Hand-over note: hand-cranked household sewing machine

I have just been with a distributor who supplies homes, schools and tailors in places where the power fails or never arrived. They want a lockstitch machine turned by hand, sold at a middle price, 20,000 a year. It stands on any table, indoors, where the air can be damp and dusty.

What they ask for:
- The right hand turns and the left guides the cloth. At an easy 100 turns a minute it must sew at least 250 stitches a minute.
- Heavy hems push back on the needle with 30 N. The handle should never need more than 15 N. It must also survive a careless 100 N up, down or sideways.
- Stitch length adjustable from 1 to 3.5 mm. Foot pressure adjustable from 12 to 28 N. Folded cloth 5 mm thick must go under the raised foot.
- At least 140 mm of free cloth space to the right of the needle.
- It takes what village shops stock: class 15 bobbins (20.3 x 11.7 mm), 15x1 needles and low-shank feet (screw 19 mm above the sole).
- The user winds bobbins on the machine with the needle standing still.
- Oiling points underneath must be reached without tools.
- Bobbins, needles and spare feet are kept on board.
- It must not creep across a bare table while sewing, yet one person carries it: 15 kg at most.
- It goes into the distributor's existing carrying case, 480 x 270 mm and 330 mm high inside. The case's two catches hook on at the handle end, 142 mm apart and 50 mm above the table.

We have what any maker in this trade has: machine shop, press shop, joinery, paint and plating lines, and suppliers for castings of all kinds, plastics, forgings, powder metal, springs, turned parts and standard hardware.

# The design

**What the brief fixes**

1. *Speed against effort.* 250 stitches from 100 turns needs a step-up of at least 2.5. The needle's 30 N acts on a crank throw of 15.5 mm. Past mid-stroke the slant of the 45 mm link raises this lever to 16.4 mm, so the shaft needs 490 N·mm. The step-up multiplies that at the handle. These two targets pull against each other.

2. *Weight.* The machine must stay put without clamps, so mass is useful up to the 15 kg limit.

**Turning by hand**

3. *A geared crank beside the wheel.* A handle on the handwheel gives 100 stitches a minute and fails. I use a 69-tooth gear driving a 27-tooth pinion, module 1, at 48 mm centres: 2.56 to 1, so 255 stitches. The pinion sits in line with the handwheel, at the sewer's right, which leaves the left hand for the cloth, and its rubber-padded finger pushes a spoke.

4. *Handle radius 90 mm.* The gear's axis is 150 mm above the table, so the grip (11 mm radius) passes 49 mm over it. The force is 490 x 2.56 / 90 = 13.9 N. At 3 to 1 a 72 mm handle would need 490 x 3 / 72 = 20 N, above the 15 N asked, and a 98 mm one would meet 15 N but leave only 41 mm for the knuckles. At speed the 160 mm iron handwheel carries the needle through, but inching gets no such help. The 13.9 N leaves 1 N for friction, which gears and plain bearings can easily use up, so I count the target as missed. Friction has to be measured, and if it is more, the gear's axis must rise to make room for a still longer handle. A straight lever's end, 96 mm from the axis, would graze the lid, whose top is at 54 mm, and could trap fingers. This one bends outwards, stays 27 mm above the lid and carries its end past the base's edge.

5. *The handle folds.* Fixed, it would make the machine 511 mm long, too long for the case. The lever swings on a pin between lugs on the gear, and a sprung stud locks it. Folded upwards, it stays within the base's length.

**Frame and table**

6. *Cast iron, in two pieces.* Aluminium would be easier to carry, but has 0.37 of the weight for the same walls, and weight holds the machine still. Iron also serves as the bearing for the shafts. One casting for bed and arm would need a core for the whole C shape and leave the inside hard to machine. So the hollow arm is screwed to the bed from below and located by two 5 mm dowels, reamed through both. The cost is that the castings stay a numbered pair.

7. *Cloth space.* The needle stands 160 mm from the foot of the pillar.

8. *A wooden box below.* The race hangs to 7 mm above the table, so the sewing face is at 56 mm. Walnut walls on a 3 mm plywood bottom enclose the mechanism. The rubber feet under the corners are only 1.5 mm thick, which keeps the machine low and leaves 2 mm between the bottom and the rocker. The head hinges back 113 degrees until the handwheel rests on the table, which opens the underside. The opened head has no stay, and if it slips from the hand the iron can crush fingers. A stay would only tip the light base, as the opened head hangs out behind it, so the instructions show the head swung by its arm with both hands, and fingers kept clear of bed and wheel. They also show the handle hanging down first: pointing backwards, away from the sewer, its grip could meet the table before the wheel does. A lidded well at the handle end, 208 x 76 mm, holds accessories.

**Making the lock**

9. *An oscillating hook.* The class 15 bobbin rules out a long boat shuttle. A rotary hook turns twice for each stitch and needs a 2 to 1 gear train led down through the pillar. An oscillating one needs an eccentric and a rod.

10. *Doubling the swing.* The eccentric's 8 mm throw on a 9.6 mm arm swings the rocker 2 x asin(8/9.6) = 113 degrees. Driving the hook's full swing directly would pass dead centre. A bronze slide block in the rocker's groove therefore drives a 15 mm crank set 16 mm below the rocker's pivot. This gives about 237 degrees.

11. *Needle to hook.* The needle's flat beds on the floor of a groove in the 6.35 mm needle bar. The hook runs 0.55 mm from the needle's axis; a size 90 blade takes 0.45, leaving 0.10 mm.

**Moving and holding the cloth**

12. *Stitch length by a tilting groove.* A second eccentric, 5.5 mm throw, swings the feed fork. At the regulator that is 2 x 5.5 x 0.73 = 8.0 mm of travel. Tilting the groove 28 degrees turns it into 8.0 x tan 28° = 4.3 mm of feed. Play takes a few tenths. Set square to the fork, the groove gives almost none.

13. *Dog height is set, not trusted to tolerances.* The lift fork has a slit hub, clamped where the dog stands 1 mm above the plate.

14. *Foot pressure.* The spring has 1.2 mm wire, 9 mm outside diameter, 21 coils and 75 mm free length: 2.05 N/mm. Fitted at 65.4 mm it gives 20 N. The cap moves 5 mm out and 6 mm in, for 9 to 32 N. The lifter raises the foot 6.5 mm above the plate. Its tail also frees the tension discs.

**Winding with the needle still**

15. *A clutch in the wheel.* The handwheel runs on a collar pinned to the shaft, and a knob clamps it. Backed off 50 degrees, it frees the wheel. The winder's 32 mm tyre then runs on the 160 mm rim: 5 x 2.56 = 13 bobbin turns per handle turn. A stop feels the full bobbin and pushes the tyre off.

**How 20,000 a year are made**

- Bed, arm, wheel, gear, gear case, gear cover and belt guard: sand-cast iron with draft and machining stock, then milled, turned or drilled. Enamelled black, except the wheel's plated rim.
- Cranks, eccentrics, rocker, feed arms, race, pinion: sintered steel, with few levels along the pressing direction. Bores are reamed.
- Links, plates, other covers, discs: stamped from strip. Links are 0.2 mm thinner than nominal to run freely on shoulder screws.
- Hook and feed dog: metal injection moulded and case hardened, for their shapes and wear.
- Crank lever, winder bracket, presser foot: investment cast steel.
- Shafts and bars: ground C45, with flats under the timing set screws.
- Studs and pins: cold headed. Clutch knob, pressure cap and winder spindle: turned.
- Springs and thread guides: coiled or bent from wire.
- Base: sawn and routed walnut, varnished.
- Bought: needle, bobbin, bobbin case, screws, dowels, O-rings, ball plunger, finger pad, rubber feet.

**Order of assembly**

1. Pin the collar to the arm shaft. Load regulator, eccentrics, rod and fork into the pillar and pass the shaft through.
2. Fit needle drive, take-up, presser and face plate.
3. Fit rocker, feed shafts, feed bar and shuttle shaft under the bed, then the driver, and the race over it.
4. Add hook, race cover, dog and plates. Set the arm on its dowels, screw it down, couple rod and fork, and set the dog's height.
5. Fit winder, handwheel and clutch, then the crank unit on its 14 mm post with one M6 bolt.
6. Glue and varnish the base's walls and rails, lower the head in with its hinges, fit the hinge nuts from below and glue in the bottom, then the rubber feet under it with contact adhesive. Oil and test sew.

**Check against the brief**

| Target | Verdict |
|---|---|
| 250 stitches/min | Met: 255 |
| Handle at most 15 N | Missed: 13.9 N plus friction when inching through heavy hems, and friction can easily take more than the 1 N left |
| 100 N on the handle | To be tested. At mid-grip the 5 mm pin sees 100 x 26 / 12.5 = about 210 MPa, and at the grip's outer end 100 x 52 / 12.5 = about 420 MPa, so its steel must first be specified as hardened and tempered. The lever's slant sees 100 x 56 / 45 = about 125 MPa and 100 x 82 / 45 = about 180 MPa |
| Stitch 1 to 3.5 mm | Met: near 0 to about 4 mm after play |
| Foot pressure 12 to 28 N | Met by calculation: 9 to 32 N |
| 5 mm under the foot | Met: 5.5 mm over the raised dog |
| Cloth space 140 mm | Met: 160 mm |
| Bobbin, needle, foot | Met: class 15 bobbin case, 2.1 mm groove for the needle's 2.04 mm shank, foot screw 19 mm above the sole |
| Winding, needle still | Met: 50 degrees on the knob's 1.25 mm pitch frees the wheel by 0.17 mm |
| Oiling without tools | Met: head tilts by hand |
| Storage on board | Met: the well is 40 mm deep, for bobbins 20.3 mm across, needles 38 mm long and feet about 33 mm long |
| Stays put | To be tested on its rubber feet. Bare wood would give 125 N x 0.3 = 37 N of friction, but the push comes at the handle end and also tries to turn the machine. Like a bar pushed at its end, it would turn at about 0.41 x 37 = 15 N, no more than the hand may give. The two feet at the handle end carry at least half the weight, 424 mm from the other two, and the grip is 472 mm from those. With 0.6 for rubber the machine turns at 62 x 0.6 x 424 / 472 = 33 N. Dust will lower this, and so will a table that bulges by more than the feet's 1.5 mm |
| 15 kg | Met: 12.7 kg |
| Case 480 x 270 x 330 | Met: 446 x 240 x 301 mm, handle folded, spool on |
| Case catches | Met: slots 142 mm apart, 50 mm up |
| Damp and dust | To be tested: plated, enamelled or oiled, but nothing is sealed |
| Middle price | Not costed: parts and labour have to be added up, and the distributor asked for a target price, before release |

Trade-offs I accept:
- The hook can float 0.05 mm away from the needle, opening the gap to 0.15 mm.
- The race is unhardened and depends on oil.
- The folded handle hangs loose.
- The two wire thread guides are held only by retaining compound.

Open points, which the model below doesn't show yet:
- The grip pin's steel, to be specified as hardened and tempered before the 100 N test.
- The race's wear in dusty air: a long sewing run must show whether it has to be hardened.
- Friction at the handle, and a higher gear axis with a longer handle if it takes more than 1 N: holds up release.

design.py (build123d, millimetres) builds the pieces and their assembly, and ends with product, the parts list, where each made piece names the folder of its shop programs. Its other words: bodies: what moves as one, the first standing still; joins: how the copies of a body hold; joints: a tree, each at 0 in the pose drawn; holds_by: the pair that keeps a setting, or hand, or load; stops: copies that meet at the end of a range; loops: pins that close a linkage; couples: gears, screws, belts and cables; followers: pushed along until they touch; springs: their two ends; order: each copy with the way it comes from, and how far; show: about six seconds of the product at work; along: threaded on before the wire is fixed; in_place: wound, tied or threaded where it sits; yearly: how many are made in a year; spec: the ratings, loads, sizes and flows of such a product; tolerances: datums, sizes and fits that matter, by piece. Part 1 of 3:

FILE: design.py
"""Hand-crank lockstitch sewing machine with an oscillating shuttle, hinged into a wooden base.

The arm shaft runs along y, with the handwheel at -y; the sewer sits at -x. Pieces that turn
or swing about y are built about their own z, which then points to the wheel end.
"""
from functools import cache
from math import acos, asin, atan2, cos, degrees, pi, radians, sin, tan

from build123d import *


# Base
BASE_X0, BASE_X1, BASE_Y0, BASE_Y1 = -114, 126, -104, 340
WALL, WALL_H, WALL_LIP, WALL_CORNER, WALL_BEAD = 16, 45, 6, 5, 2
BOTTOM, BOTTOM_REBATE = 4.5, 8  # the bottom lies between the feet and this level
RAIL_Z0, LEDGE_Z, PLINTH_Z, RAIL_INSET, RAIL_EDGE, PLINTH_EDGE = 36, 50, 54, 1, 3, 2
PLINTH_SIDE, PLINTH_END, RAIL_X, LID_X = 16.5, 21, 72, 78
PARTITION = 12
CATCH_SPAN, CATCH_Z, CATCH_D, CATCH_T, CATCH_PITCH = 142, 38.5, 27, 2, 14
FEET_D, FEET_H, FEET_INSET = 16, 1.5, 10
HINGE_X, HINGE_Z, HINGE_YS, HINGE_D, HINGE_Z0, HINGE_SLOT, TONGUE_D = 94, 50, (37, 273), 20, 42, 6.2, 6
HINGE_FLOOR, TONGUE_X, TONGUE_END = 45, 66, 3.5

# Bed and arm
BED_W, BED_L, BED_CORNER, BED_Z0, TOP = 167, 310, 10, 50, 56
AXIS_Z, PILLAR_Y, ARM_Y0, SEAT_Z = 198, 46, 6, 237
DRAFT, STOCK = 1.5, 1.5  # on castings
NEEDLE_Y, HEAD_Y0, FACE_Y, NOSE_Y = 244, 204, 254, 215
HEAD_X0, HEAD_X1, HEAD_Z0, HEAD_Z1 = -27, 31, 110, 252
PLATE_T, PLATE_X0, PLATE_Y0, PLATE_Y1, SLIDE_W, DOVETAIL = 1.5, -40, 218, 256, 60, 60
REAR_X, REAR_Z, REAR_SCREW_Z = 37, 192, 218
SOCKET_Y, SOCKET_Z, SOCKET_D, BOLT_Y, BOLT_X = -8, 108, 14, 1, 16
PLAY, PRESS, KNURLED, SLOT_PLAY = 0.03, 0.03, 0.01, 0.15  # on diameters that run, are pressed in, are pressed in on a knurl, and slide in a sintered slot
LIGHT_PRESS, FLAT = 0.01, 0.4  # on an m6 dowel in sintered steel or cast iron, and the depth of a flat under a set screw
END_PLAY = 0.2  # a link of strip is so much thinner than the nominal length of its shoulder screw

# Handwheel, clutch and crank
WHEEL_Y, WHEEL_R, RIM_R, SPOKE_T, SPOKE_PAIRS, WHEEL_TURN = -20, 80, 6.5, 9, 6, -83
HUB_BACK, HUB_FRONT, HUB_R, SLEEVE_D, PULLEY_R, PULLEY_Z, BELT_Z, FLANGE_Z = -19, 12, 20, 20, 33, -17.5, -13, -8.5
KNOB_D, KNOB_T, KNOB_RIM = 44, 7, 4
KNOB_SHANK, KNOB_RELIEF, WASHER_T, TAB_W, STOP_R, RELEASE = 14, 2.5, 1.5, 4, 16.5, 50
MODULE, GEAR_TEETH, PINION_TEETH, BACKLASH, GEAR_W = 1, 69, 27, 0.15, 7.5
CENTRES = MODULE * (GEAR_TEETH + PINION_TEETH) / 2
CASE_Y, CASE_Z, CASE_R, LOBE_R, CASE_H, COVER_T, COVER_TOP = -51, AXIS_Z - CENTRES, 45, 18.5, 16, 5, 38.3
CASE_FLOOR, GEAR_ROOM, PINION_ROOM, PINION_BORE, FINGER, FINGER_D, PAD_D = 8, 38, 15.2, 7, Vector(46.5, 1.4), 8, 12
FINGER_BOSS, FINGER_SEAT, FINGER_PLAY = 8.5, 16, 3.4  # radius and length of the finger's boss, and the degrees that it has between its two spokes
DISC_R, DISC_H, STUD_D, STUD_SEAT = 30, 13, 12, 14
LEVER_W, PIN_V, CATCH_V, LUG_Z, CRANK_R, GRIP_Z, GRIP_L, FOLD = 9.8, 18, -17.5, 21, 90, 57, 52, 166
CATCH_LUG, CATCH_NOSE, CATCH_FLOOR, CATCH_PULL = 12.5, 3.5, 11, 1.8  # x of the lug's end, the stud's tip and the spring's seat, and the stud's travel

# Needle, take-up and presser
SHAFT_D, BAR_D, PRESSER_X = 12, 6.35, 14
THROW, NEEDLE_LINK, LINK_T, TAKE_UP_LAG = 15.5, 45, 3, 50
TAKE_UP_RISE, TAKE_UP_REACH, ANCHOR_LINK, ANCHOR = 27, 44, 25, Vector(21, 223)
TAKE_UP_Y, RETURN_T = NOSE_Y + 8, 6.5
TAKE_UP_BOW, TAKE_UP_BOW_AT, KNEE_PIN_L, KNEE_PIN_BACK = 2, 19, 6, 0.5  # the lever dips under the roof of the head, and its pin stops short of the needle crank
NEEDLE_L, NEEDLE_SEAT, NEEDLE_DEPTH, NEEDLE_BAR_L = 38.2, 9, 18.8, 186
LIFTER, LIFTER_Y, LIFTER_SILL, LIFTER_SWING, FOOT_LIFT = Vector(26, 140), 247.5, 127, 75, 6.5
BLOCK_Z, BLOCK_T, BRACKET_T, CAP_Z, PRESSER_L, FOOT_SCREW_Z = 145.6, 16, 8, 236, 195, 19
LIFTER_HUB, RELEASE_R, RELEASE_ANGLE, RELEASE_SLOPE = 5.6, 7.8, 236, 30  # the tension stands where the lifter's tail ends its swing

# Shuttle and feed
ROCK_D, ARM_T, ROD_T = 8, 8, 4
SHUTTLE_THROW, SHUTTLE_LEAD, SHUTTLE_SHEAVE, ROD_L = 8, -8, 32, 153.1
FEED_THROW, FEED_SHEAVE, FEED_ARM, STITCH_TILT = 5.5, 27, 21, 28
MAIN, ROCKER, SHUTTLE, FEED, LIFT = Vector(0, AXIS_Z), Vector(0, 45), Vector(0, 29), Vector(45, 22), Vector(-48, 34)
ROCKER_ARM, ROCKER_T, CRANK_THROW, CRANK_PIN = 9.6, 7.8, 15, 5  # the shuttle swings 237 degrees
SLIDE_BLOCK, GROOVE = 8, 4
ARMS_Y, ROCKER_Y, CRANK_Y, FEED_BAR_Y, FEED_BAR_T = 48, 60, 82, 232, 5.9
REGULATOR_Z, REGULATOR_Y, REGULATOR_SEAT, REGULATOR_R, REGULATOR_T, LEVER_SLOT = 150, 22, 12, 13, 13.5, 12.4
BUSH_D, BUSH_L = 12, 11.4
HOOK_R, HOOK_T, HOOK_GAP, HOOK_PHASE, RACE_TOP, RACE_BACK, RACE_SCREW_X = 17, 10, 0.55, -16, 46.5, 5, 32
DOG_RISE, DOG_BASE, DOG_ROW, DOG_PITCH, DOG_SLOT = 1, 5.2, 3.8, 1.5, 26
LIFT_HUB_R, CLAMP_SLIT, CLAMP_AT = 7, 1.5, 8
FEED_BAR_ARCH_R, FEED_BAR_ARCH_Z = 20, 42.5

# Winder
WINDER, SPINDLE, WINDER_Y, WINDER_LUG, LUG_ROOT = Vector(-52, 99), Vector(-64, 118), 28, 9.4, -42
BEARING_Y, BEARING_L, TYRE_R, TYRE_CORD, TYRE_STRETCH, WINDER_SWING = 2, 16, 16, 4, 0.5, 17
WORM_MODULE, WORM_TEETH, WORM_R, WORM_Y, WORM_WHEEL_T = 0.6, 72, 4.2, 15, 2.8
GUIDE_THROW, GUIDE_Y, GUIDE_Z, LAYER_L = 8, 42, 86.5, 16
BOBBIN_Z, BOBBIN_W, FULL_R, WINDER_STOP_X = -33, 11.7, 9.3, -37

X, Y, Z = Vector(1, 0, 0), Vector(0, 1, 0), Vector(0, 0, 1)
PITCH = {3: 0.5, 4: 0.7, 5: 0.8, 6: 1, 8: 1.25}
SHOULDER_SCREWS = {3: (4, 7, 1.8, 4.5), 4: (5.5, 8.5, 2.4, 6), 5: (7, 11, 2.7, 7), 6: (8, 13, 3.1, 9)}  # DIN 923: shoulder, head, height, thread
SINK = 6.3  # countersink for M3
TAP_RUN = 2.3  # a tap runs on so far into a bore
CUT = Mode.SUBTRACT


def polar(r, angle):
    return Vector(r * cos(radians(angle)), r * sin(radians(angle)))


def heading(v):
    return degrees(atan2(v.Y, v.X))


def knee(p, a, q, b):
    """The joint of two links, a from p and b from q, to the left of the line from p to q."""
    d = (q - p).length
    return p + polar(a, heading(q - p) + degrees(acos((a * a + d * d - b * b) / (2 * a * d))))


# The linkages as they stand, with the needle at the top of its stroke (x, z)
NEEDLE_PIN = MAIN + polar(THROW, 90)
TAKE_UP_PIN = MAIN + polar(THROW, 90 - TAKE_UP_LAG)
TAKE_UP_KNEE = knee(TAKE_UP_PIN, TAKE_UP_RISE, ANCHOR, ANCHOR_LINK)
STUD_Z = NEEDLE_PIN.Y - NEEDLE_LINK
BAR_Z = TOP - NEEDLE_DEPTH + 2 * THROW + NEEDLE_L - NEEDLE_SEAT
SHEAVE = MAIN + polar(SHUTTLE_THROW, 90 + SHUTTLE_LEAD)
ROD_PIN = knee(ROCKER, ROCKER_ARM, SHEAVE, ROD_L)
ROCKER_TURN = heading(ROD_PIN - ROCKER) - 180
SHUTTLE_TURN = ROCKER_TURN - 90 + degrees(asin((ROCKER - SHUTTLE).length * sin(radians(ROCKER_TURN)) / CRANK_THROW))
SHUTTLE_PIN = SHUTTLE + polar(CRANK_THROW, SHUTTLE_TURN)
HOOK_TURN = SHUTTLE_TURN + 90 + HOOK_PHASE
LIFT_SET = 10  # the lift crank's lead on the level
LIFT_PIN, LIFT_TURN = LIFT + polar(CRANK_THROW, LIFT_SET), heading(ROD_PIN - LIFT)
FORK_PIN, BAR_PIN = FEED + polar(FEED_ARM, 180), FEED + polar(FEED_ARM, 90)
FORK_L, FORK_TURN = (MAIN - FORK_PIN).length, heading(MAIN - FORK_PIN) - 90
FEED_CAM = MAIN + polar(FEED_THROW, FORK_TURN - 90)
REGULATOR = FORK_PIN + (MAIN - FORK_PIN) * ((REGULATOR_Z - FORK_PIN.Y) / (AXIS_Z - FORK_PIN.Y))
WORM_WHEEL_Z = SPINDLE.Y - WORM_R - WORM_MODULE * WORM_TEETH / 2 - 0.15
PAD_X = SPINDLE.X + WORM_WHEEL_T / 2 + 0.1
WINDING, BOBBIN_Y = WINDER + (SPINDLE - WINDER).rotate(Axis.Z, -WINDER_SWING), BEARING_Y + 0.1 - BOBBIN_Z + BOBBIN_W / 2  # the middle of a bobbin that is being wound
TENSION = LIFTER + polar(RELEASE_R, RELEASE_ANGLE)
TO_WHEEL = MAIN - Vector(HINGE_X, HINGE_Z)
TILT = heading(TO_WHEEL) - degrees(asin((WHEEL_R - HINGE_Z) / TO_WHEEL.length))  # the opened head lies with the rim of its wheel on the table


def outline(*corners):
    """A face through corners (x, y) or (x, y, radius)."""
    with BuildSketch() as face:
        Polygon(*[c[:2] for c in corners], align=None)
        for x, y, *radius in corners:
            if radius:
                fillet(face.vertices().sort_by_distance((x, y, 0))[0], radius[0])
    return face.sketch


def both_sides(*corners):
    """A face from the corners of its +x half."""
    return outline(*corners, *[(-x, *rest) for x, *rest in corners[::-1] if x])


def disc(r, x=0, y=0):
    with BuildSketch() as face, Locations((x, y)):
        Circle(r)
    return face.sketch


def eyes(*circles):
    """A face round a chain of circles (x, y, radius)."""
    with BuildSketch() as face:
        for (x0, y0, r0), (x1, y1, r1) in zip(circles, circles[1:]):
            p, q = Vector(x0, y0), Vector(x1, y1)
            way, open_by = heading(q - p), degrees(acos((r0 - r1) / (q - p).length))
            with BuildLine():
                ThreePointArc(p + polar(r0, way + open_by), p - polar(r0, way), p + polar(r0, way - open_by))
                Line(p + polar(r0, way - open_by), q + polar(r1, way - open_by))
                ThreePointArc(q + polar(r1, way - open_by), q + polar(r1, way), q + polar(r1, way + open_by))
                Line(q + polar(r1, way + open_by), p + polar(r0, way + open_by))
            make_face()
    return face.sketch


def slot(d, start, end):
    """A slot for a pin of diameter d."""
    return eyes(*[(*centre, (d + SLOT_PLAY) / 2) for centre in (start, end)])


def sector(r0, r1, start, end):
    with BuildSketch() as face:
        with BuildLine():
            inner, outer = (CenterArc((0, 0), r, start, end - start) for r in (r0, r1))
            Line(inner @ 0, outer @ 0)
            Line(inner @ 1, outer @ 1)
        make_face()
    return face.sketch


def teeth(module, count, backlash):
    """Involute teeth of 20 degrees, the first on +x."""
    pitch = module * count / 2
    base, root, tip = pitch * cos(radians(20)), pitch - 1.25 * module, pitch + module
    involute = lambda r: tan(acos(min(base / r, 1))) - acos(min(base / r, 1))
    half = lambda r: degrees((pi * module / 2 - backlash) / (2 * pitch) + involute(pitch) - involute(r))
    with BuildSketch() as face:
        with BuildLine():
            for k in range(count):
                a = 360 * k / count
                for side in (-1, 1):
                    ThreePointArc(*[polar(r, a + side * half(r)) for r in (root, pitch, tip)])
                Line(polar(tip, a - half(tip)), polar(tip, a + half(tip)))
                Line(polar(root, a + half(root)), polar(root, a + 360 / count - half(root)))
        make_face()
    return face.sketch


def oval(a, b, y, z):
    """A level section of the pillar, between an ellipse and a rectangle."""
    full = 0.77
    points = [(1, 0), (full, full), (0, 1), (-full, full), (-1, 0), (-full, -full), (0, -1), (full, -full)]
    return Face(Wire([Edge.make_spline([Vector(a * u, y + b * v, z) for u, v in points], periodic=True, parameters=list(range(9)))]))


def slab(face, start, end, mode=Mode.ADD, taper=0, plane=Plane.XY):
    """Extrudes a face between two levels over a plane."""
    way = plane.z_dir * (1 if end > start else -1)
    for f in (plane.offset(start).location * face).faces():
        extrude(f if f.normal_at().dot(way) > 0 else -f, abs(end - start), taper=taper, mode=mode)


def block(x0, x1, y0, y1, radius=0):
    corner = (radius,) if radius else ()
    return outline((x0, y0, *corner), (x1, y0, *corner), (x1, y1, *corner), (x0, y1, *corner))


def turned(*corners, mode=Mode.ADD, place=Location()):
    """Revolves corners (r, z) or (r, z, radius) about z."""
    revolve((place * Plane.XZ.location * outline(*corners)).faces(), Axis.Z.located(place), mode=mode)


def tail(d, length):
    """The corners of a threaded end under z = 0."""
    return (0, -length), (d / 2, -length), (d / 2, 0)


def stud(profile, drive=None):
    """A round piece, with a screwdriver slot (width, depth) in its top."""
    with BuildPart() as part:
        turned(*profile)
        if drive:
            top = max(z for _, z, *_ in profile)
            slab(block(-9, 9, -drive[0] / 2, drive[0] / 2), top - drive[1], top, CUT)
    return part.part


def drill(d, at, along, depth, **more):
    return dict(d=d, at=tuple(Vector(at)), along=tuple(along), depth=depth, **more)


def ream(d, at, along, depth):
    return drill(round(d - 0.2, 1), at, along, depth, ream=d)


def tight(d, at, along, depth, by=None):
    """A hole that a dowel is pressed into."""
    return ream(d - (by or (PRESS if d > 3 else 0.02)), at, along, depth)


def thread_eye(d, x, y, z0, z1):
    """A hole along z that is countersunk from both sides, so that the thread meets no square edge."""
    return drill(d, (x, y, z0), Z, z1 - z0 + 1, countersink=1.7 * d), drill(d, (x, y, z1), -Z, (z1 - z0) / 2, countersink=1.7 * d)


def tap(d, at, along, thread, **more):
    pitch = more.get("pitch") or PITCH[d]
    return drill(round(d - pitch, 1), at, along, thread + 2 * pitch, tap=d, tap_depth=thread, **more)


def seat(hole, out=0):
    """The place of a screw in a hole, with its head so far outside the mouth."""
    return Plane(Vector(hole["at"]) - Vector(hole["along"]) * out, z_dir=-Vector(hole["along"])).location


def drilled(*holes, flats=()):
    """Adds holes to a piece, and flats (diameter, angle, z from, z to) for set screws; the piece keeps their lists and its blank."""
    def finish(blank):
        @cache
        def piece():
            with BuildPart() as part:
                add(blank())
                for h in holes:
                    r, depth, sink = h.get("ream", h["d"]) / 2, h["depth"], h.get("countersink", 0) / 2
                    wide = h.get("tap", 2 * r) / 2
                    mouth = [(sink, 0), (wide, wide - sink)] if sink else [(wide, 0)]
                    thread = [(wide, -h["tap_depth"]), (r, -h["tap_depth"])] if "tap" in h else []
                    turned((0, -depth - 0.3 * h["d"]), (0, 0), *mouth, *thread, (r, -depth), mode=CUT, place=seat(h))
                for d, angle, z0, z1 in flats:
                    slab(Rot(0, 0, angle) * block((d - PLAY) / 2 - FLAT, d, -d, d), z0, z1, CUT)
            return part.part
        piece.blank, piece.holes, piece.flats = blank, holes, flats
        return piece
    return finish


def wire(d, moves):
    """Bent wire that starts along +z and first bends toward +x: moves are (feed, turn, bend, radius)."""
    here, edges = Plane.XY, []
    for feed, turn, bend, radius in moves:
        edges.append(Edge.make_line(here.origin, here.origin + here.z_dir * feed))
        here = Plane(here.location * Pos(0, 0, feed) * Rot(0, 0, turn))
        if bend:
            steps = [here.location * Pos(radius, 0, 0) * Rot(0, a, 0) * Pos(-radius, 0, 0) for a in (0, bend / 2, bend)]
            edges.append(Edge.make_three_point_arc(*[s.position for s in steps]))
            here = Plane(steps[-1])
    with BuildPart() as part:
        sweep(disc(d / 2), Wire(edges))
    return part.part


# ---------------------------------------------------------------- base
BASE_X = (BASE_X0 + BASE_X1) / 2
BASE_L, END_L = BASE_Y1 - BASE_Y0, BASE_X1 - BASE_X0 - 2 * WALL_LIP
CATCH_XS = (BASE_X - CATCH_SPAN / 2, BASE_X + CATCH_SPAN / 2)
INSIDE = (BASE_X0 + WALL, BASE_X1 - WALL, BASE_Y0 + WALL, BASE_Y1 - WALL)
LEDGE = (BASE_X0 + RAIL_INSET, BASE_X1 - RAIL_INSET, BASE_Y0 + RAIL_INSET, BASE_Y1 - RAIL_INSET, WALL_CORNER)
PLINTH = (BASE_X0 + PLINTH_SIDE, BASE_X1 - PLINTH_SIDE, BASE_Y0 + PLINTH_END, BASE_Y1 - PLINTH_END, PLINTH_EDGE + 0.5)
BED_ROOM = (-BED_W / 2 - 1, BED_W / 2 + 1, -1, BED_L + 1, BED_CORNER + 1)
LID_ROOM = (-LID_X, LID_X, BASE_Y0 - 10, 7, 7)
HINGE_NOTCH = [(RAIL_X - 8, BED_W / 2 + 1, y - 9, y + 9, 5) for y in HINGE_YS]


def make_side_wall():
    with BuildPart() as wall:  # along x, with its outer face on y = 0
        slab(outline((-BASE_L / 2, 0, WALL_CORNER), (BASE_L / 2, 0, WALL_CORNER), (BASE_L / 2, WALL), (-BASE_L / 2, WALL)), FEET_H, WALL_H)
        fillet([e for e in wall.edges().group_by(Axis.Z)[-1] if e.center().Y < WALL - 1], WALL_BEAD)
        for end in (-1, 1):
            slab(block(end * (BASE_L / 2 - WALL), end * BASE_L, WALL_LIP, WALL), 0, WALL_H, CUT)
        slab(block(-BASE_L, BASE_L, WALL - BOTTOM_REBATE, WALL), 0, BOTTOM, CUT)
    return wall.part


def make_end_wall():
    with BuildPart() as wall:
        slab(block(-END_L / 2, END_L / 2, 0, WALL), FEET_H, WALL_H)
        fillet(wall.edges().filter_by(Axis.X).group_by(Axis.Z)[-1].sort_by(Axis.Y)[0], WALL_BEAD)
        slab(block(-END_L, END_L, WALL - BOTTOM_REBATE, WALL), 0, BOTTOM, CUT)
    return wall.part


@drilled(*[drill(2.5, (x - BASE_X + side * CATCH_PITCH / 2, 0, CATCH_Z), Y, 12) for x in CATCH_XS for side in (-1, 1)])
def make_catch_wall():
    return make_end_wall()


def make_bottom():
    with BuildPart() as bottom:
        slab(block(*[v + side * (BOTTOM_REBATE - 0.1) for v, side in zip(INSIDE, (-1, 1, -1, 1))]), FEET_H, BOTTOM)
    return bottom.part


def make_partition():
    with BuildPart() as partition:
        slab(block(*INSIDE[:2], -PARTITION, 0), BOTTOM, RAIL_Z0)
    return partition.part


def deck(x0, x1, y0, y1):
    """A length of the moulded top of the base: a round-edged ledge with a raised plinth."""
    with BuildPart() as top:
        slab(block(*LEDGE), WALL_H, LEDGE_Z)
        fillet(top.edges().group_by(Axis.Z)[-1], RAIL_EDGE)
        slab(block(*PLINTH), LEDGE_Z, PLINTH_Z)
        fillet(top.edges().group_by(Axis.Z)[-1], PLINTH_EDGE)
        slab(block(x0, x1, y0, y1), 0, TOP, Mode.INTERSECT)
    return top.part


def rail(x0, x1):
    with BuildPart() as part:
        add(deck(x0, x1, BASE_Y0, BASE_Y1))
        slab(block(max(x0, INSIDE[0]), min(x1, INSIDE[1]), *INSIDE[2:]), RAIL_Z0, WALL_H)  # drops between the walls
        slab(block(*BED_ROOM), BED_Z0, TOP, CUT)
        slab(block(*LID_ROOM), WALL_H, TOP, CUT)
    return part.part


def make_front_rail():
    return rail(BASE_X0, -RAIL_X)

@drilled(*[drill(6.5, (HINGE_X, y, HINGE_Z0), -Z, 8) for y in HINGE_YS])
def make_back_rail():
    with BuildPart() as part:
        add(rail(RAIL_X, BASE_X1))
        for y, notch in zip(HINGE_YS, HINGE_NOTCH):
            slab(disc(HINGE_D / 2 + 0.25, HINGE_X, y), HINGE_Z0, TOP, CUT)
            slab(block(*notch), 0, TOP, CUT)
    return part.part


def make_end_rail():
    with BuildPart() as part:
        add(deck(-RAIL_X, RAIL_X, BED_ROOM[3], BASE_Y1))
        slab(block(-RAIL_X, RAIL_X, BED_ROOM[3], INSIDE[3]), RAIL_Z0, WALL_H)
    return part.part


def make_lid():
    return deck(0.4 - LID_X, LID_X - 0.4, BASE_Y0, BED_ROOM[2])


@drilled(*[drill(3.8, (side * CATCH_PITCH / 2, 0, CATCH_T), -Z, 3, countersink=6.6) for side in (-1, 1)])
def make_catch_plate():
    with BuildPart() as plate:
        slab(disc(CATCH_D / 2), 0, CATCH_T)
        slab(both_sides((12, 0), (11, 20, 7), (0, 21, 30)), 0, CATCH_T)
        slab(block(-7.5, 7.5, 10, 13.5, 1), 0, CATCH_T, CUT)
    return plate.part


HINGE_H, HINGE_SHANK = PLINTH_Z - 0.5 - HINGE_Z0, 16.5
HINGE = (*tail(6, HINGE_SHANK), (HINGE_D / 2, 0, 0.5), (HINGE_D / 2, HINGE_H, 1), (0, HINGE_H))

@drilled(tight(2.5, (0, -HINGE_D / 2, HINGE_Z - HINGE_Z0), Y, HINGE_D + 1))
def make_hinge():
    with BuildPart() as hinge:
        turned(*HINGE)
        slab(block(-HINGE_D, HINGE_D, -HINGE_SLOT / 2, HINGE_SLOT / 2), HINGE_FLOOR - HINGE_Z0, HINGE_H, CUT)
    return hinge.part


@drilled(ream(2.55, (0, -TONGUE_D / 2, 0), Y, TONGUE_D + 1))
def make_hinge_tongue():
    with BuildPart() as tongue:
        slab(disc((TONGUE_D - PLAY) / 2), TONGUE_X - HINGE_X, TONGUE_END, plane=Plane.YZ)
    return tongue.part


# ---------------------------------------------------------------- bed and arm
SHUTTLE_LUGS = ((CRANK_Y + 0.1, 97), (FEED_BAR_Y - 1.1, 215))  # y of face and back
ROCK_LUGS = ((ARMS_Y + 0.1, 63), (FEED_BAR_Y - ARM_T - 0.1, 209))
LUGS = [(axis, ys) for axis, spans in ((SHUTTLE, SHUTTLE_LUGS), (FEED, ROCK_LUGS), (LIFT, ROCK_LUGS)) for ys in spans]
LUG_R, ROCKER_LUG_R, HINGE_LUG_Z = 8, 6, 43
SET_BACK = 1.5  # the cast walls of both openings stand behind the milled faces of the lugs, clear of rocker and feed dog
PILLAR_ROOM, SHUTTLE_ROOM = (-32, 32, 25, ROCKER_Y + SET_BACK, 6), (-26, 26, SHUTTLE_LUGS[1][0] - SET_BACK, 296, 6)
RACE_PAD = (RACE_SCREW_X - 5, RACE_SCREW_X + 6, NEEDLE_Y - 4.8, NEEDLE_Y + 5, 2)
FOOT_SCREWS = ((0, 19), (-27, 68), (27, 68))
FOOT_DOWELS = ((-15, 18), (12, 76))  # they keep the needle to its hole and to the hook; bed and arm are reamed for them as a pair
PLATE_SCREWS, DETENT = ((-33, 228), (74, 237)), Vector(15, 303)
BED_SCREW_HOLES = [drill(6.6, (x, y, BED_Z0), Z, 8) for x, y in FOOT_SCREWS]
PLATE_TAPS = [tap(3, (x, y, TOP - PLATE_T), -Z, 6, countersink=4) for x, y in PLATE_SCREWS]
RACE_TAPS = [tap(3, (side * RACE_SCREW_X, NEEDLE_Y - 0.7, RACE_TOP), Z, 9.5) for side in (-1, 1)]
TONGUE_TAPS = [tap(4, (75, y, HINGE_LUG_Z), Z, 6.3) for y in HINGE_YS]
ROCKER_TAP = tap(5, (ROCKER.X, ROCKER_Y, ROCKER.Y), Y, 10)


def lug(axis, r, face, back, stock):
    """Hangs under the bed, from a machined face to a cast back."""
    out = 1 if face > back else -1
    with BuildPart() as part:
        section = Pos(axis.X, 0) * both_sides((0, axis.Y - r), (r, axis.Y - r, 0.75 * r), (r + 1, BED_Z0), (0, BED_Z0))
        slab(section, -face - out * 2 * stock, -back, plane=Plane.XZ)
        slab(block(-BED_W, BED_W, face + out * 2.5, back), BED_Z0, 0, Mode.INTERSECT, DRAFT)
    return part.part


def bed_casting(stock=0):
    with BuildPart() as bed:
        slab(block(-BED_W / 2, BED_W / 2, 0, BED_L, BED_CORNER), BED_Z0, TOP, taper=DRAFT)
        fillet(bed.edges().group_by(Axis.Z)[-1], 2.5)
        slab(block(-63.5, -50, 34, 82, 5), TOP, TOP + 1, taper=30)  # number pad
        for room in (PILLAR_ROOM, SHUTTLE_ROOM):
            slab(block(*room), BED_Z0, TOP, CUT, -DRAFT)
        with BuildSketch() as ribs:
            add([block(side * 65.5, side * 70, 8, 302, 2) for side in (-1, 1)] + [block(-68, 68, y, y + 4.5) for y in (104, 180)])
            fillet([v for v in ribs.vertices() if 100 < v.Y < 190], 3)
        slab(ribs.sketch, BED_Z0, 41, taper=2)
        fillet([e for e in bed.edges(Select.LAST) if abs(e.center().Z - BED_Z0) < 1e-3], 2)
        for axis, (face, back) in LUGS:
            add(lug(axis, LUG_R, face, back, stock))
        add(lug(ROCKER, ROCKER_LUG_R, ROCKER_Y, ROCKER_Y + 8, stock))
        for side in (-1, 1):  # pads for the race
            slab(block(side * RACE_PAD[0], side * RACE_PAD[1], *RACE_PAD[2:]), BED_Z0, RACE_TOP - stock, taper=DRAFT)
        for y in HINGE_YS:
            slab(block(66, BED_W / 2 - 0.1, y - 7.5, y + 7.5, 4), BED_Z0, HINGE_LUG_Z, taper=DRAFT)
    return bed.part


def slide_section(play=0):
    half = SLIDE_W / 2 - play
    return both_sides((half, 0), (half - PLATE_T / tan(radians(DOVETAIL)), PLATE_T))


@drilled(*BED_SCREW_HOLES, *PLATE_TAPS, *RACE_TAPS, *TONGUE_TAPS, ROCKER_TAP, tap(4, DETENT + Z * BED_Z0, Z, 6), *[tight(5, (x, y, TOP), -Z, 7, LIGHT_PRESS) for x, y in FOOT_DOWELS],
         *[ream(ROCK_D, (axis.X, face, axis.Y), Y if back > face else -Y, abs(back - face) + 1) for axis, (face, back) in LUGS],
         *[ream(TONGUE_D, (BED_W / 2, y, HINGE_Z), -X, 21) for y in HINGE_YS])
def make_bed():
    with BuildPart() as bed:
        add(bed_casting())
        slab(block(PLATE_X0, BED_W, PLATE_Y0, PLATE_Y1, 6), TOP - PLATE_T, TOP, CUT)
        slab(Pos(0, TOP - PLATE_T) * slide_section(), -PLATE_Y1, -BED_L, CUT, plane=Plane.XZ)
    return bed.part


ALONG_ARM = Pos(0, 0, AXIS_Z) * Rot(-90, 0, 0)
HEAD_OUTLINE = ((0, HEAD_Z0 - 1, 60), (24, HEAD_Z0, 6), (HEAD_X1, 130, 20), (HEAD_X1, HEAD_Z1 - 1.5, 11), (0, HEAD_Z1, 200),
                (HEAD_X0, HEAD_Z1 - 1.5, 9), (HEAD_X0, 170, 60), (-12, HEAD_Z0, 8))
HEAD_ROOM = ((0, 123.4), (21, 124, 4), (21, 170, 10), (26.5, 180, 10), (26.5, 246.3, 16), (0, 247), (-22.5, 246.3, 6), (-22.5, 172, 50), (-10, 124, 4))
ANCHOR_Y = TAKE_UP_Y + LINK_T + 0.1
TAKE_UP_SLOT = (TAKE_UP_Y - 0.5, TAKE_UP_Y + LINK_T + 0.5, 186, -16)  # y from, y to, lowest z, floor x
STITCH_SLOT, STITCH_FLOOR = (REGULATOR_Y + 6, REGULATOR_Z - LEVER_SLOT + 3, REGULATOR_Z + LEVER_SLOT - 3), -15  # y, z from, z to
LIFTER_ROOM, CRANK_ROOM = (LIFTER.X - 7, 50, LIFTER_SILL, BLOCK_Z + BLOCK_T + 17.4, 3), 23
FACE_SCREWS = ((7, 117), (25, 244))
GUARD_SCREWS = [polar(21, a) for a in (40, 140)]
FACE_TAPS = [tap(3, (x, FACE_Y, z), -Y, 5) for x, z in FACE_SCREWS]
GUARD_TAPS = [tap(3, (p.X, ARM_Y0, AXIS_Z + p.Y), Y, 7) for p in GUARD_SCREWS]
ANCHOR_TAP = tap(4, (ANCHOR.X, ANCHOR_Y, ANCHOR.Y), -Y, 7.5)
LIFTER_TAP = tap(4, (LIFTER.X, LIFTER_Y, LIFTER.Y), -Y, 7.5)
REAR_TAP = tap(3, (REAR_X, PILLAR_Y, REAR_SCREW_Z), -X, 6)
BOLT_HOLE = drill(6.6, (BOLT_X, BOLT_Y, SOCKET_Z), -X, 10)
WINDER_STOP_TAP = tap(4, (WINDER_STOP_X, BOBBIN_Y, WINDING.Y), X, 9.5)
GUIDE_WIRE, CHIN = 1.5, Vector(HEAD_OUTLINE[-1][0] - HEAD_X0, 0, HEAD_Z0 - HEAD_OUTLINE[-2][1]).normalized()  # the slope of the head's front
GUIDE_HOLES = [drill(GUIDE_WIRE + 0.05, Vector(HEAD_OUTLINE[-1][0], y, HEAD_Z0) - CHIN * up, CHIN.cross(Y), 7) for y, up in ((251, 31), (234, 9))]  # to the take-up, and from it
SPOOL_TAP = tap(6, (0, PILLAR_Y, SEAT_Z), -Z, 11)
KEY_HOLES = [drill(5, (HEAD_X1, TAKE_UP_Y - ARM_T / 2, z), -X, 7) for z in (AXIS_Z, AXIS_Z - THROW)]  # to the set screws of the needle crank


def arm_outside():
    with BuildPart() as arm:
        turned((0, ARM_Y0), (27, ARM_Y0), (35, 13, 10), (37, 56, 200), (20, 160, 200), (21, 190, 30), (26, HEAD_Y0 + 4), (0, HEAD_Y0 + 4), place=ALONG_ARM)
        loft([oval(*row) for row in ((39, 37, 47, TOP), (37.5, 35.5, 47, 72), (35.5, 33.5, 46.5, 105), (34, 32, PILLAR_Y, 150), (32.5, 30.5, PILLAR_Y, AXIS_Z))])
        fillet(arm.edges(Select.NEW), 10)
        with BuildPart() as head:
            slab(outline(*HEAD_OUTLINE), -HEAD_Y0, -FACE_Y, plane=Plane.XZ)
            slab(outline((0, HEAD_Y0, 60), (60, HEAD_Y0 + 3), (60, FACE_Y), (-60, FACE_Y), (-60, HEAD_Y0 + 3)), 0, 300, Mode.INTERSECT)
            fillet([e for e in head.edges() if e.bounding_box().max.Y < HEAD_Y0 + 5], 5)
        fillet(arm.edges(Select.NEW), 4)
        slab(disc(31, PILLAR_Y, REAR_Z), 0, REAR_X, taper=DRAFT, plane=Plane.YZ)  # seat of the rear cover
        slab(disc(10, 0, PILLAR_Y), AXIS_Z, SEAT_Z)  # seat of the spool
        slab(disc(14, 0, SOCKET_Z), -SOCKET_Y, -20, plane=Plane.XZ)  # boss for the crank
        slab(disc(7, BOLT_Y, SOCKET_Z), 0, BOLT_X, taper=DRAFT, plane=Plane.YZ)
        slab(disc(6, BOBBIN_Y, WINDING.Y), -25, WINDER_STOP_X, taper=DRAFT, plane=Plane.YZ)  # boss for the winder's stop
        slab(eyes((0, REGULATOR_Z, 11), (REGULATOR.X, REGULATOR_Z, 9.5)), -REGULATOR_SEAT, -22, plane=Plane.XZ)
        with BuildPart():  # lug for the winder
            slab(eyes((WINDER.X, WINDER.Y, 8), (-25, WINDER.Y, 8.7)), -20, -50, plane=Plane.XZ)
            slab(block(WINDER_Y - 2.5, WINDER_Y + WINDER_LUG + 2.5, 0, AXIS_Z), -16, -70, Mode.INTERSECT, DRAFT, Plane.YZ)
    return arm.part


def arm_core(stock=0):
    """The hollows of pillar and arm, and of the head, with their openings."""
    with BuildPart() as core:
        turned((0, 23), (29, 24, 4), (32, 56, 180), (15, 160, 180), (15, 188, 4), (0, 189), place=ALONG_ARM)
        loft([oval(*row) for row in ((29, 21, 46, 26), (29, 21, 46, 65), (29, 23.5, 46.5, 105), (29, 26, PILLAR_Y, 150), (27.5, 22, PILLAR_Y + 1, AXIS_Z))])
        slab(disc(19, PILLAR_Y, REAR_Z), 0, REAR_X + 20, taper=DRAFT, plane=Plane.YZ)
        slab(disc(REGULATOR_R + 1.5, REGULATOR.X, REGULATOR_Z), 1.5 - REGULATOR_Y, -PILLAR_Y, plane=Plane.XZ)
        slab(disc(REGULATOR_R + 1.5, REGULATOR.X, REGULATOR_Z), -10, 1.5 - REGULATOR_Y, CUT, plane=Plane.XZ)
        slab(outline(*HEAD_ROOM), -HEAD_Y0 - 8, -FACE_Y - 40, plane=Plane.XZ)
        fillet(core.edges(Select.LAST).group_by(Axis.Y)[0], 3)
        slab(disc(13, *tuple(MAIN)[:2]), -HEAD_Y0, -NOSE_Y - stock, CUT, plane=Plane.XZ)
        slab(eyes((ANCHOR.X, ANCHOR.Y, 5.5), (30, ANCHOR.Y, 7)), -HEAD_Y0, -ANCHOR_Y - stock, CUT, plane=Plane.XZ)
        slab(outline((5.5, 250), (5.5, 241.5, 2), (30, 240.8), (30, 250)), 8 - NEEDLE_Y, -FACE_Y - 40, CUT, plane=Plane.XZ)  # boss for the pressure cap
    return core.part


@drilled(ream(SHAFT_D, (0, ARM_Y0, AXIS_Z), Y, 19), ream(SHAFT_D, (0, NOSE_Y, AXIS_Z), -Y, 28),
         ream(BAR_D, (0, NEEDLE_Y, HEAD_Z1), -Z, 7), tap(10, (PRESSER_X, NEEDLE_Y, HEAD_Z1), -Z, 13, pitch=1),
         *[ream(BAR_D, (x, NEEDLE_Y, HEAD_Z0 - 1), Z, 17) for x in (0, PRESSER_X)],
         ream(SOCKET_D, (0, SOCKET_Y, SOCKET_Z), Y, 20), ream(BUSH_D, (REGULATOR.X, REGULATOR_SEAT, REGULATOR_Z), Y, 10),
         ream(8, (WINDER.X, WINDER_Y, WINDER.Y), Y, 11), *[tap(6, (x, y, TOP), Z, 12) for x, y in FOOT_SCREWS], *[ream(5, (x, y, TOP), Z, 8) for x, y in FOOT_DOWELS],
         *FACE_TAPS, *GUARD_TAPS, ANCHOR_TAP, LIFTER_TAP, REAR_TAP, BOLT_HOLE, SPOOL_TAP, *KEY_HOLES, WINDER_STOP_TAP, *GUIDE_HOLES,
         drill(3, (0, 17, AXIS_Z + 36), -Z, 31), drill(3, (0, 194, AXIS_Z + 23), -Z, 18))  # oil holes
def make_arm():
    y0, y1, low, floor = TAKE_UP_SLOT
    with BuildPart() as arm:
        add(arm_outside())
        add(arm_core(), mode=CUT)
        slab(block(20, 50, 80, 120) - block(WINDER_Y, WINDER_Y + WINDER_LUG, 0, AXIS_Z), LUG_ROOT, -70, CUT, plane=Plane.YZ)
        slab(block(*LIFTER_ROOM), -LIFTER_Y, -FACE_Y, CUT, plane=Plane.XZ)
        slab(disc(CRANK_ROOM, 0, AXIS_Z), -NOSE_Y, -FACE_Y, CUT, plane=Plane.XZ)  # milled, so that a shifted core cannot touch the needle link
        slab(block(y0, y1, low, 270, 1.99), floor, -40, CUT, plane=Plane.YZ)
        slab(eyes(*[(STITCH_SLOT[0], z, 3) for z in STITCH_SLOT[1:]]), STITCH_FLOOR, -40, CUT, plane=Plane.YZ)
    return arm.part


@drilled(*[drill(3.4, (p.X, p.Y, 4), -Z, 5, countersink=SINK) for p in GUARD_SCREWS])
def make_belt_guard():
    with BuildPart() as guard:
        turned((15, 0), (44.5, 0), (44, 12, 1.5), (40.3, 12, 1.5), (40, 4, 2), (15.2, 4))
        slab(outline((0, 3), (50, 3), (50, 50), (-50, 50), (-50, 12)), 0, 12, Mode.INTERSECT, DRAFT)
    return guard.part


def make_rear_cover():
    with BuildPart() as cover:
        slab(disc(31), 0, PLATE_T)
        slab(disc(1.7, 0, REAR_SCREW_Z - REAR_Z), 0, PLATE_T, CUT)
    return cover.part


CHECK_WIRE, CHECK_EYE, CHECK_BOW, CHECK_TURN, STUD_PITCH = 0.5, 3.4, 9, 25, 0.5
CHECK_STOP = tight(2, TENSION + Vector(-4, 2 * CHECK_BOW - CHECK_EYE + CHECK_WIRE / 2 + 1).rotate(Axis.Z, CHECK_TURN), Z, 3)
THREAD_GUIDE = (18, 0, 180, 4), (2, 0, 180, 2), (2.5, 0, 0, 0)


@drilled(*[drill(3.4, (x, z, 0), Z, 3, countersink=SINK) for x, z in FACE_SCREWS], CHECK_STOP, tap(5, TENSION, Z, 3, pitch=STUD_PITCH), *thread_eye(2, -29, 246, 0, 2))
def make_face_plate():
    with BuildPart() as plate:
        slab(outline(*HEAD_OUTLINE), 0, 2)
        slab(outline((-20, 222), (-10, HEAD_Z1 - 1), (-34, HEAD_Z1 - 2, 5), (-31, 236, 10)), 0, 2)  # ear with the first thread eye
    return plate.part


def make_thread_guide():  # an open spiral that the thread is slipped into from the side; its shank is set in retaining compound
    return wire(GUIDE_WIRE, THREAD_GUIDE)


@drilled(*[drill(3.9, (x, y, PLATE_T), -Z, 3, countersink=SINK) for x, y in PLATE_SCREWS], drill(2, (0, NEEDLE_Y, PLATE_T), -Z, 3, countersink=2.6))
def make_needle_plate():
    x0, x1, y0, y1 = PLATE_X0 + 0.1, BED_W / 2 - 1, PLATE_Y0 + 0.1, PLATE_Y1 - 0.1
    with BuildPart() as plate:
        slab(outline((x0, y0, 6), (x1, y0, 1), (x1, y1, 1), (x0, y1, 6)), 0, PLATE_T)
        for y in (NEEDLE_Y - DOG_ROW, NEEDLE_Y + DOG_ROW):
            slab(block(-DOG_SLOT / 2, DOG_SLOT / 2, y - 1.3, y + 1.3, 0.8), 0, PLATE_T, CUT)
    return plate.part


@drilled(drill(2, DETENT - Y * (PLATE_Y1 - 0.1), Z, 0.3))
def make_slide_plate():  # a sprung ball in the bed clicks into its dimple
    length = BED_L - PLATE_Y1 - 1
    with BuildPart() as plate:
        slab(slide_section(0.1), 0, -length, plane=Plane.XZ)
        slab(eyes((-4, length - 10, 2.5), (4, length - 10, 2.5)), 0, PLATE_T, CUT)  # for a fingernail
    return plate.part


SPOOL_COLLAR, SPOOL_PIN_SLOT = 4, (1, 1.5)  # it is screwed down on a collar that lies inside the felt
SPOOL_PIN = (*tail(6, 8), (SPOOL_COLLAR, 0), (SPOOL_COLLAR, 1.8, 0.4), (3, 1.8), (3, 50, 1), (0, 50))


def make_spool_pin():
    return stud(SPOOL_PIN, SPOOL_PIN_SLOT)


def make_spool_felt():
    with BuildPart() as felt:
        turned((SPOOL_COLLAR + 0.2, 0), (8, 0), (8, 2), (SPOOL_COLLAR + 0.2, 2))
    return felt.part


# ---------------------------------------------------------------- handwheel and clutch
U_WINDOW = ((0, 35, 6), (10.2, 48, 25), (12.2, 63.8, 3), (0, 66, 40))
U_SPOKES = ((0, 23, 12.5), (19.2, 44.5, 30), (21.6, 66), (0, 70))


def spokes():
    with BuildPart() as web:
        with BuildSketch(Plane.XY.offset(-SPOKE_T / 2)) as face:
            Circle(WHEEL_R - RIM_R)
            Circle(65, mode=CUT)
            with PolarLocations(0, SPOKE_PAIRS, start_angle=-90):
                add(both_sides(*U_SPOKES))
                add(both_sides(*U_WINDOW), mode=CUT)
            fillet([v for v in face.vertices() if abs(Vector(v).length - 65) < 1e-3], 3)
        extrude(amount=SPOKE_T)
        fillet([e for e in web.edges().filter_by(Axis.Z, reverse=True) if (e @ 0.5).length < 70], 3.9)
    return web.part


@cache
def make_handwheel():  # the rim is polished and plated, and the rest enamelled
    with BuildPart() as wheel:
        add(spokes())
        Torus(WHEEL_R - RIM_R, RIM_R)
        turned((SLEEVE_D / 2, HUB_BACK), (HUB_R, HUB_BACK), (HUB_R, PULLEY_Z), (PULLEY_R, PULLEY_Z), (PULLEY_R, FLANGE_Z), (35.1, FLANGE_Z), (35.35, 1.5, 1), (26, 3, 10),
               (HUB_R + 0.3, 7, 4), (HUB_R, HUB_FRONT), (SLEEVE_D / 2, HUB_FRONT))
        turned((PULLEY_R, BELT_Z - 3), (PULLEY_R, BELT_Z + 3), (PULLEY_R - 4, BELT_Z + 3, 2.99), (PULLEY_R - 4, BELT_Z - 3, 2.99), mode=CUT)  # belt groove
    return wheel.part


HUB_L, COLLAR_T, SHAFT_Y0 = HUB_FRONT - HUB_BACK, ARM_Y0 - (WHEEL_Y - HUB_BACK) - PLAY, WHEEL_Y - HUB_FRONT
COLLAR_D, COLLAR_HOLE = SLEEVE_D - 0.05, drill(3, (0, 14, -3.5), -Y, 29)


@drilled(COLLAR_HOLE)
def make_collar():
    r, end = COLLAR_D / 2, HUB_L + WASHER_T - 0.5
    with BuildPart() as collar:
        turned((SHAFT_D / 2, -COLLAR_T), (14, -COLLAR_T), (14, 0), (r, 0), (r, end), (SHAFT_D / 2, end))
        slab(block(-14, 14, -TAB_W / 2 - 0.1, TAB_W / 2 + 0.1), HUB_L - 1, end, CUT)
    return collar.part

def make_clutch_washer():
    with BuildPart() as washer:
        with BuildSketch():
            Circle(14)
            with PolarLocations(14, 3, start_angle=RELEASE - 76):  # the stop screw has 42 degrees left when the knob begins to clamp
                RectangleRounded(10, 5, 1)
            Circle(SLEEVE_D / 2 + 0.1, mode=CUT)
            with PolarLocations(9, 2):
                RectangleRounded(5, TAB_W, 0.8)
        extrude(amount=WASHER_T)
    return washer.part


STOP_TAP = tap(3, (0, -STOP_R, KNOB_T), -Z, 8, countersink=SINK)


@drilled(STOP_TAP)
def make_clutch_knob():
    r = KNOB_D / 2
    with BuildPart() as knob:  # knurled on its rim
        turned((0, -KNOB_SHANK), (3.2, -KNOB_SHANK), (4, 0.8 - KNOB_SHANK), (4, -KNOB_RELIEF), (3, -KNOB_RELIEF), (3, 0), (r, 0), (r, KNOB_RIM), (r - 2, KNOB_T, 2), (0, KNOB_T))
    return knob.part


# ---------------------------------------------------------------- crank
COVER_SCREWS = [polar(41, a) for a in (169, 349)]
COVER_TAPS = [tap(3, (p.X, p.Y, CASE_H), -Z, 7) for p in COVER_SCREWS]
POST_V, POST_Z, BOSS_Z, OIL_Z = SOCKET_Z - CASE_Z, CASE_Y - SOCKET_Y, 30, 25.5
OIL_DUCT = drill(1.5, (0, CENTRES + 4.6, CASE_H), Z, OIL_Z - CASE_H)  # leads the oil past the stud's seat to the pinion's bore

def case_casting(stock=0):
    top = CASE_H + COVER_T
    with BuildPart() as case:
        with BuildSketch() as plan:
            add([disc(CASE_R + 0.4), eyes((0, 20, LOBE_R + 3), (0, CENTRES, LOBE_R + 0.3))])
            fillet([v for v in plan.vertices() if 30 < v.Y < CASE_R], 5)
        extrude(amount=top, taper=DRAFT)
        fillet(case.edges().group_by(Axis.Z)[-1], 1.5)
        slab(block(-60, 60, -60, COVER_TOP + 0.2 - 1.1 * stock), CASE_H + stock, top, CUT, -DRAFT * bool(stock))
        turned((0, top), (9, top), (7, top + 1, 1.5), (6, BOSS_Z, 2.5), (0, BOSS_Z), place=Pos(0, CENTRES))
        slab(disc(GEAR_ROOM - stock), CASE_H + stock, CASE_FLOOR + stock, CUT, DRAFT * bool(stock))
        if stock:
            fillet(case.edges(Select.LAST).group_by(Axis.Z)[0], 2)
        slab(eyes((-7, POST_V, 9.4), (7, POST_V, 9.4)), 0, POST_Z - stock, taper=1)  # bracket
        slab(disc((SOCKET_D - PLAY) / 2 + stock, 0, POST_V), POST_Z, POST_Z - 17, taper=bool(stock))
    return case.part


@drilled(*COVER_TAPS, tap(6, (0, 0, CASE_FLOOR), -Z, 11, countersink=7), ream(6, (0, CENTRES, BOSS_Z), -Z, 16),
         tap(6, (SOCKET_D / 2, POST_V, CASE_Y - BOLT_Y), -X, 16), drill(2, (0, CENTRES + 7, OIL_Z), -Y, 5), OIL_DUCT)
def make_gear_case():
    with BuildPart() as case:
        add(case_casting())
        slab(disc(PINION_ROOM, 0, CENTRES), 0, CASE_H, CUT)
    return case.part


@drilled(*[drill(3.4, (p.X, p.Y, COVER_T), -Z, 6, countersink=SINK) for p in COVER_SCREWS])
def make_gear_cover():
    with BuildPart() as cover:
        turned((DISC_R + 0.8, 0), (CASE_R, 0), (CASE_R - 0.15, COVER_T, 1), (DISC_R + 1, COVER_T, 1))
        slab(block(-50, 50, -50, COVER_TOP), 0, COVER_T, Mode.INTERSECT, DRAFT)
    return cover.part


LUG_GAP, SEAT_LEVEL = LEVER_W / 2 + 0.2, LUG_Z - 3
CATCH_HOLES = drill(4.1, (-10.5, CATCH_V, LUG_Z), X, 10.5 + CATCH_FLOOR), drill(2.1, (CATCH_LUG + 0.5, CATCH_V, LUG_Z), -X, 3)
LEVER_HOLE = ream(4.05, (10.5, PIN_V, LUG_Z), -X, 22)


def gear_casting(stock=0):
    with BuildPart() as gear:
        r = MODULE * (GEAR_TEETH / 2 + 1) + stock
        turned((0, -stock), (r, -stock), (r - stock / 4, GEAR_W + stock), (DISC_R + 1.2 * stock, GEAR_W + stock), (DISC_R + 1.1 * stock, DISC_H, 1), (0, DISC_H))
        slab(disc(9), DISC_H, STUD_SEAT + stock, taper=10)
        for v, x1 in ((PIN_V, 10), (CATCH_V, CATCH_LUG)):
            with BuildPart():
                slab(Pos(v, 0) * both_sides((6.5, DISC_H), (4.6, DISC_H + 3, 4), (4.3, LUG_Z + 4.3, 4)), -11, 14, plane=Plane.YZ)
                slab(outline((-10.4, DISC_H), (x1 + 0.4, DISC_H), (x1 - 0.2, 30), (-9.8, 30)), -30, 30, Mode.INTERSECT, plane=Plane.XZ)
    return gear.part


@drilled(ream(STUD_D, (0, 0, STUD_SEAT), -Z, 15), LEVER_HOLE, *CATCH_HOLES)
def make_crank_gear():
    with BuildPart() as gear:
        add(gear_casting())
        slab(disc(50) - teeth(MODULE, GEAR_TEETH, BACKLASH), 0, GEAR_W, CUT)
        slab(block(-LUG_GAP, LUG_GAP, -30, 30), STUD_SEAT, 30, CUT)
    return gear.part


CATCH_SPRING = 3.6, 0.3, CATCH_FLOOR + 0.15 - CATCH_NOSE - 3  # outside, wire, fitted length
CATCH_STEP, CATCH_END, CATCH_STEM = CATCH_FLOOR + 0.4 - CATCH_PULL, CATCH_LUG + 2.25, (2 + KNURLED) / 2
CATCH_STUD = ((0, CATCH_NOSE), (2, CATCH_NOSE, 0.3), (2, CATCH_NOSE + 3), (1.35, CATCH_NOSE + 3), (1.35, CATCH_STEP), (CATCH_STEM, CATCH_STEP), (CATCH_STEM, CATCH_END), (0, CATCH_END))


def make_catch_stud():  # its square nose locks the lever until it is pulled back
    return stud(CATCH_STUD)


@drilled(ream(2, (0, 0, 0), Z, 3))
def make_catch_knob():
    with BuildPart() as knob:
        slab(disc(4), 0, 2)
    return knob.part


def make_catch_spring():
    return coil(*CATCH_SPRING)


JOURNAL_R, JOURNAL_L, GEAR_STUD_SLOT = (STUD_D - PLAY) / 2, STUD_SEAT + 0.3, (1.2, 1.5)
GEAR_STUD = (*tail(6, 7.6), (JOURNAL_R, 0), (JOURNAL_R, JOURNAL_L), (7.5, JOURNAL_L), (7.5, JOURNAL_L + 2.8, 0.8), (0, JOURNAL_L + 2.8))  # cranking tightens it


def make_gear_stud():
    return stud(GEAR_STUD, GEAR_STUD_SLOT)


@drilled(ream(PINION_BORE, (0, 0, -6), Z, 23), tight(FINGER_D, FINGER - Z * (FINGER_SEAT + 1), Z, FINGER_SEAT + 1, LIGHT_PRESS))
def make_pinion():
    with BuildPart() as pinion:
        mesh = (90 * GEAR_TEETH + 180) / PINION_TEETH - 90  # sets a gap to the gear's tooth
        slab(Rot(0, 0, mesh - WHEEL_TURN) * teeth(MODULE, PINION_TEETH, BACKLASH), -1, CASE_H - 0.1)
        slab(disc(PINION_ROOM - 0.5), -1, CASE_FLOOR - 0.5)
        slab(eyes((0, 0, PINION_ROOM + 1), (FINGER.X, FINGER.Y, FINGER_BOSS + 1.5)), -6, -1)  # its padded finger pushes one spoke of a pair, and stays clear of the other
        slab(disc(FINGER_BOSS, FINGER.X, FINGER.Y), -1 - FINGER_SEAT, -6)
    return pinion.part


PINION_STUD_R, PINION_SEAT_R = (PINION_BORE - PLAY) / 2, (6 + KNURLED) / 2
PINION_STUD = ((0, -8.2), (5, -8.2, 0.5), (5, -6.2), (PINION_STUD_R, -6.2), (PINION_STUD_R, CASE_H), (PINION_SEAT_R, CASE_H),
               (PINION_SEAT_R, BOSS_Z + 0.5, 0.8), (0, BOSS_Z + 0.5))


def make_pinion_stud():
    return stud(PINION_STUD)


@drilled(tight(4, (LEVER_W / 2, PIN_V, LUG_Z), -X, 11), ream(5, (0, -CRANK_R, GRIP_Z), -Z, 11), drill(4.1, (LEVER_W / 2, CATCH_V, LUG_Z), -X, 1.8))
def make_crank_lever():
    # it bends out, so that its end passes outside the base
    side = outline((PIN_V, SEAT_LEVEL), (-31, SEAT_LEVEL, 30), (-77, 47.5, 20), (-CRANK_R, 49), (-CRANK_R, 54.5), (-75, 53, 25), (-30, 23.5, 25), (0, 26.5, 80), (PIN_V, LUG_Z + 3.9))
    with BuildPart() as lever:
        slab(side + disc(4, PIN_V, LUG_Z), -LEVER_W / 2, LEVER_W / 2, plane=Plane.YZ)
        fillet(lever.edges().filter_by(Axis.X, reverse=True), 0.9)
        wedge = both_sides((CATCH_NOSE - 0.6, STUD_SEAT), (LEVER_W / 2, SEAT_LEVEL - 0.5), (LEVER_W / 2, LUG_Z))
        slab(wedge, -CATCH_V - 4, 4 - CATCH_V, plane=Plane.XZ)  # pushes the catch stud back as the lever swings home
        turned((0, 47.5), (6, 47.5, 2), (6, GRIP_Z), (0, GRIP_Z), place=Pos(0, -CRANK_R))
    return lever.part


def make_grip():
    with BuildPart() as grip:
        turned((2.75, 0), (6, 0), (7.4, 3, 3), (4.6, 9, 9), (5.2, 16, 15), (11.2, 32, 24), (6.5, GRIP_L), (2.75, GRIP_L))
    return grip.part
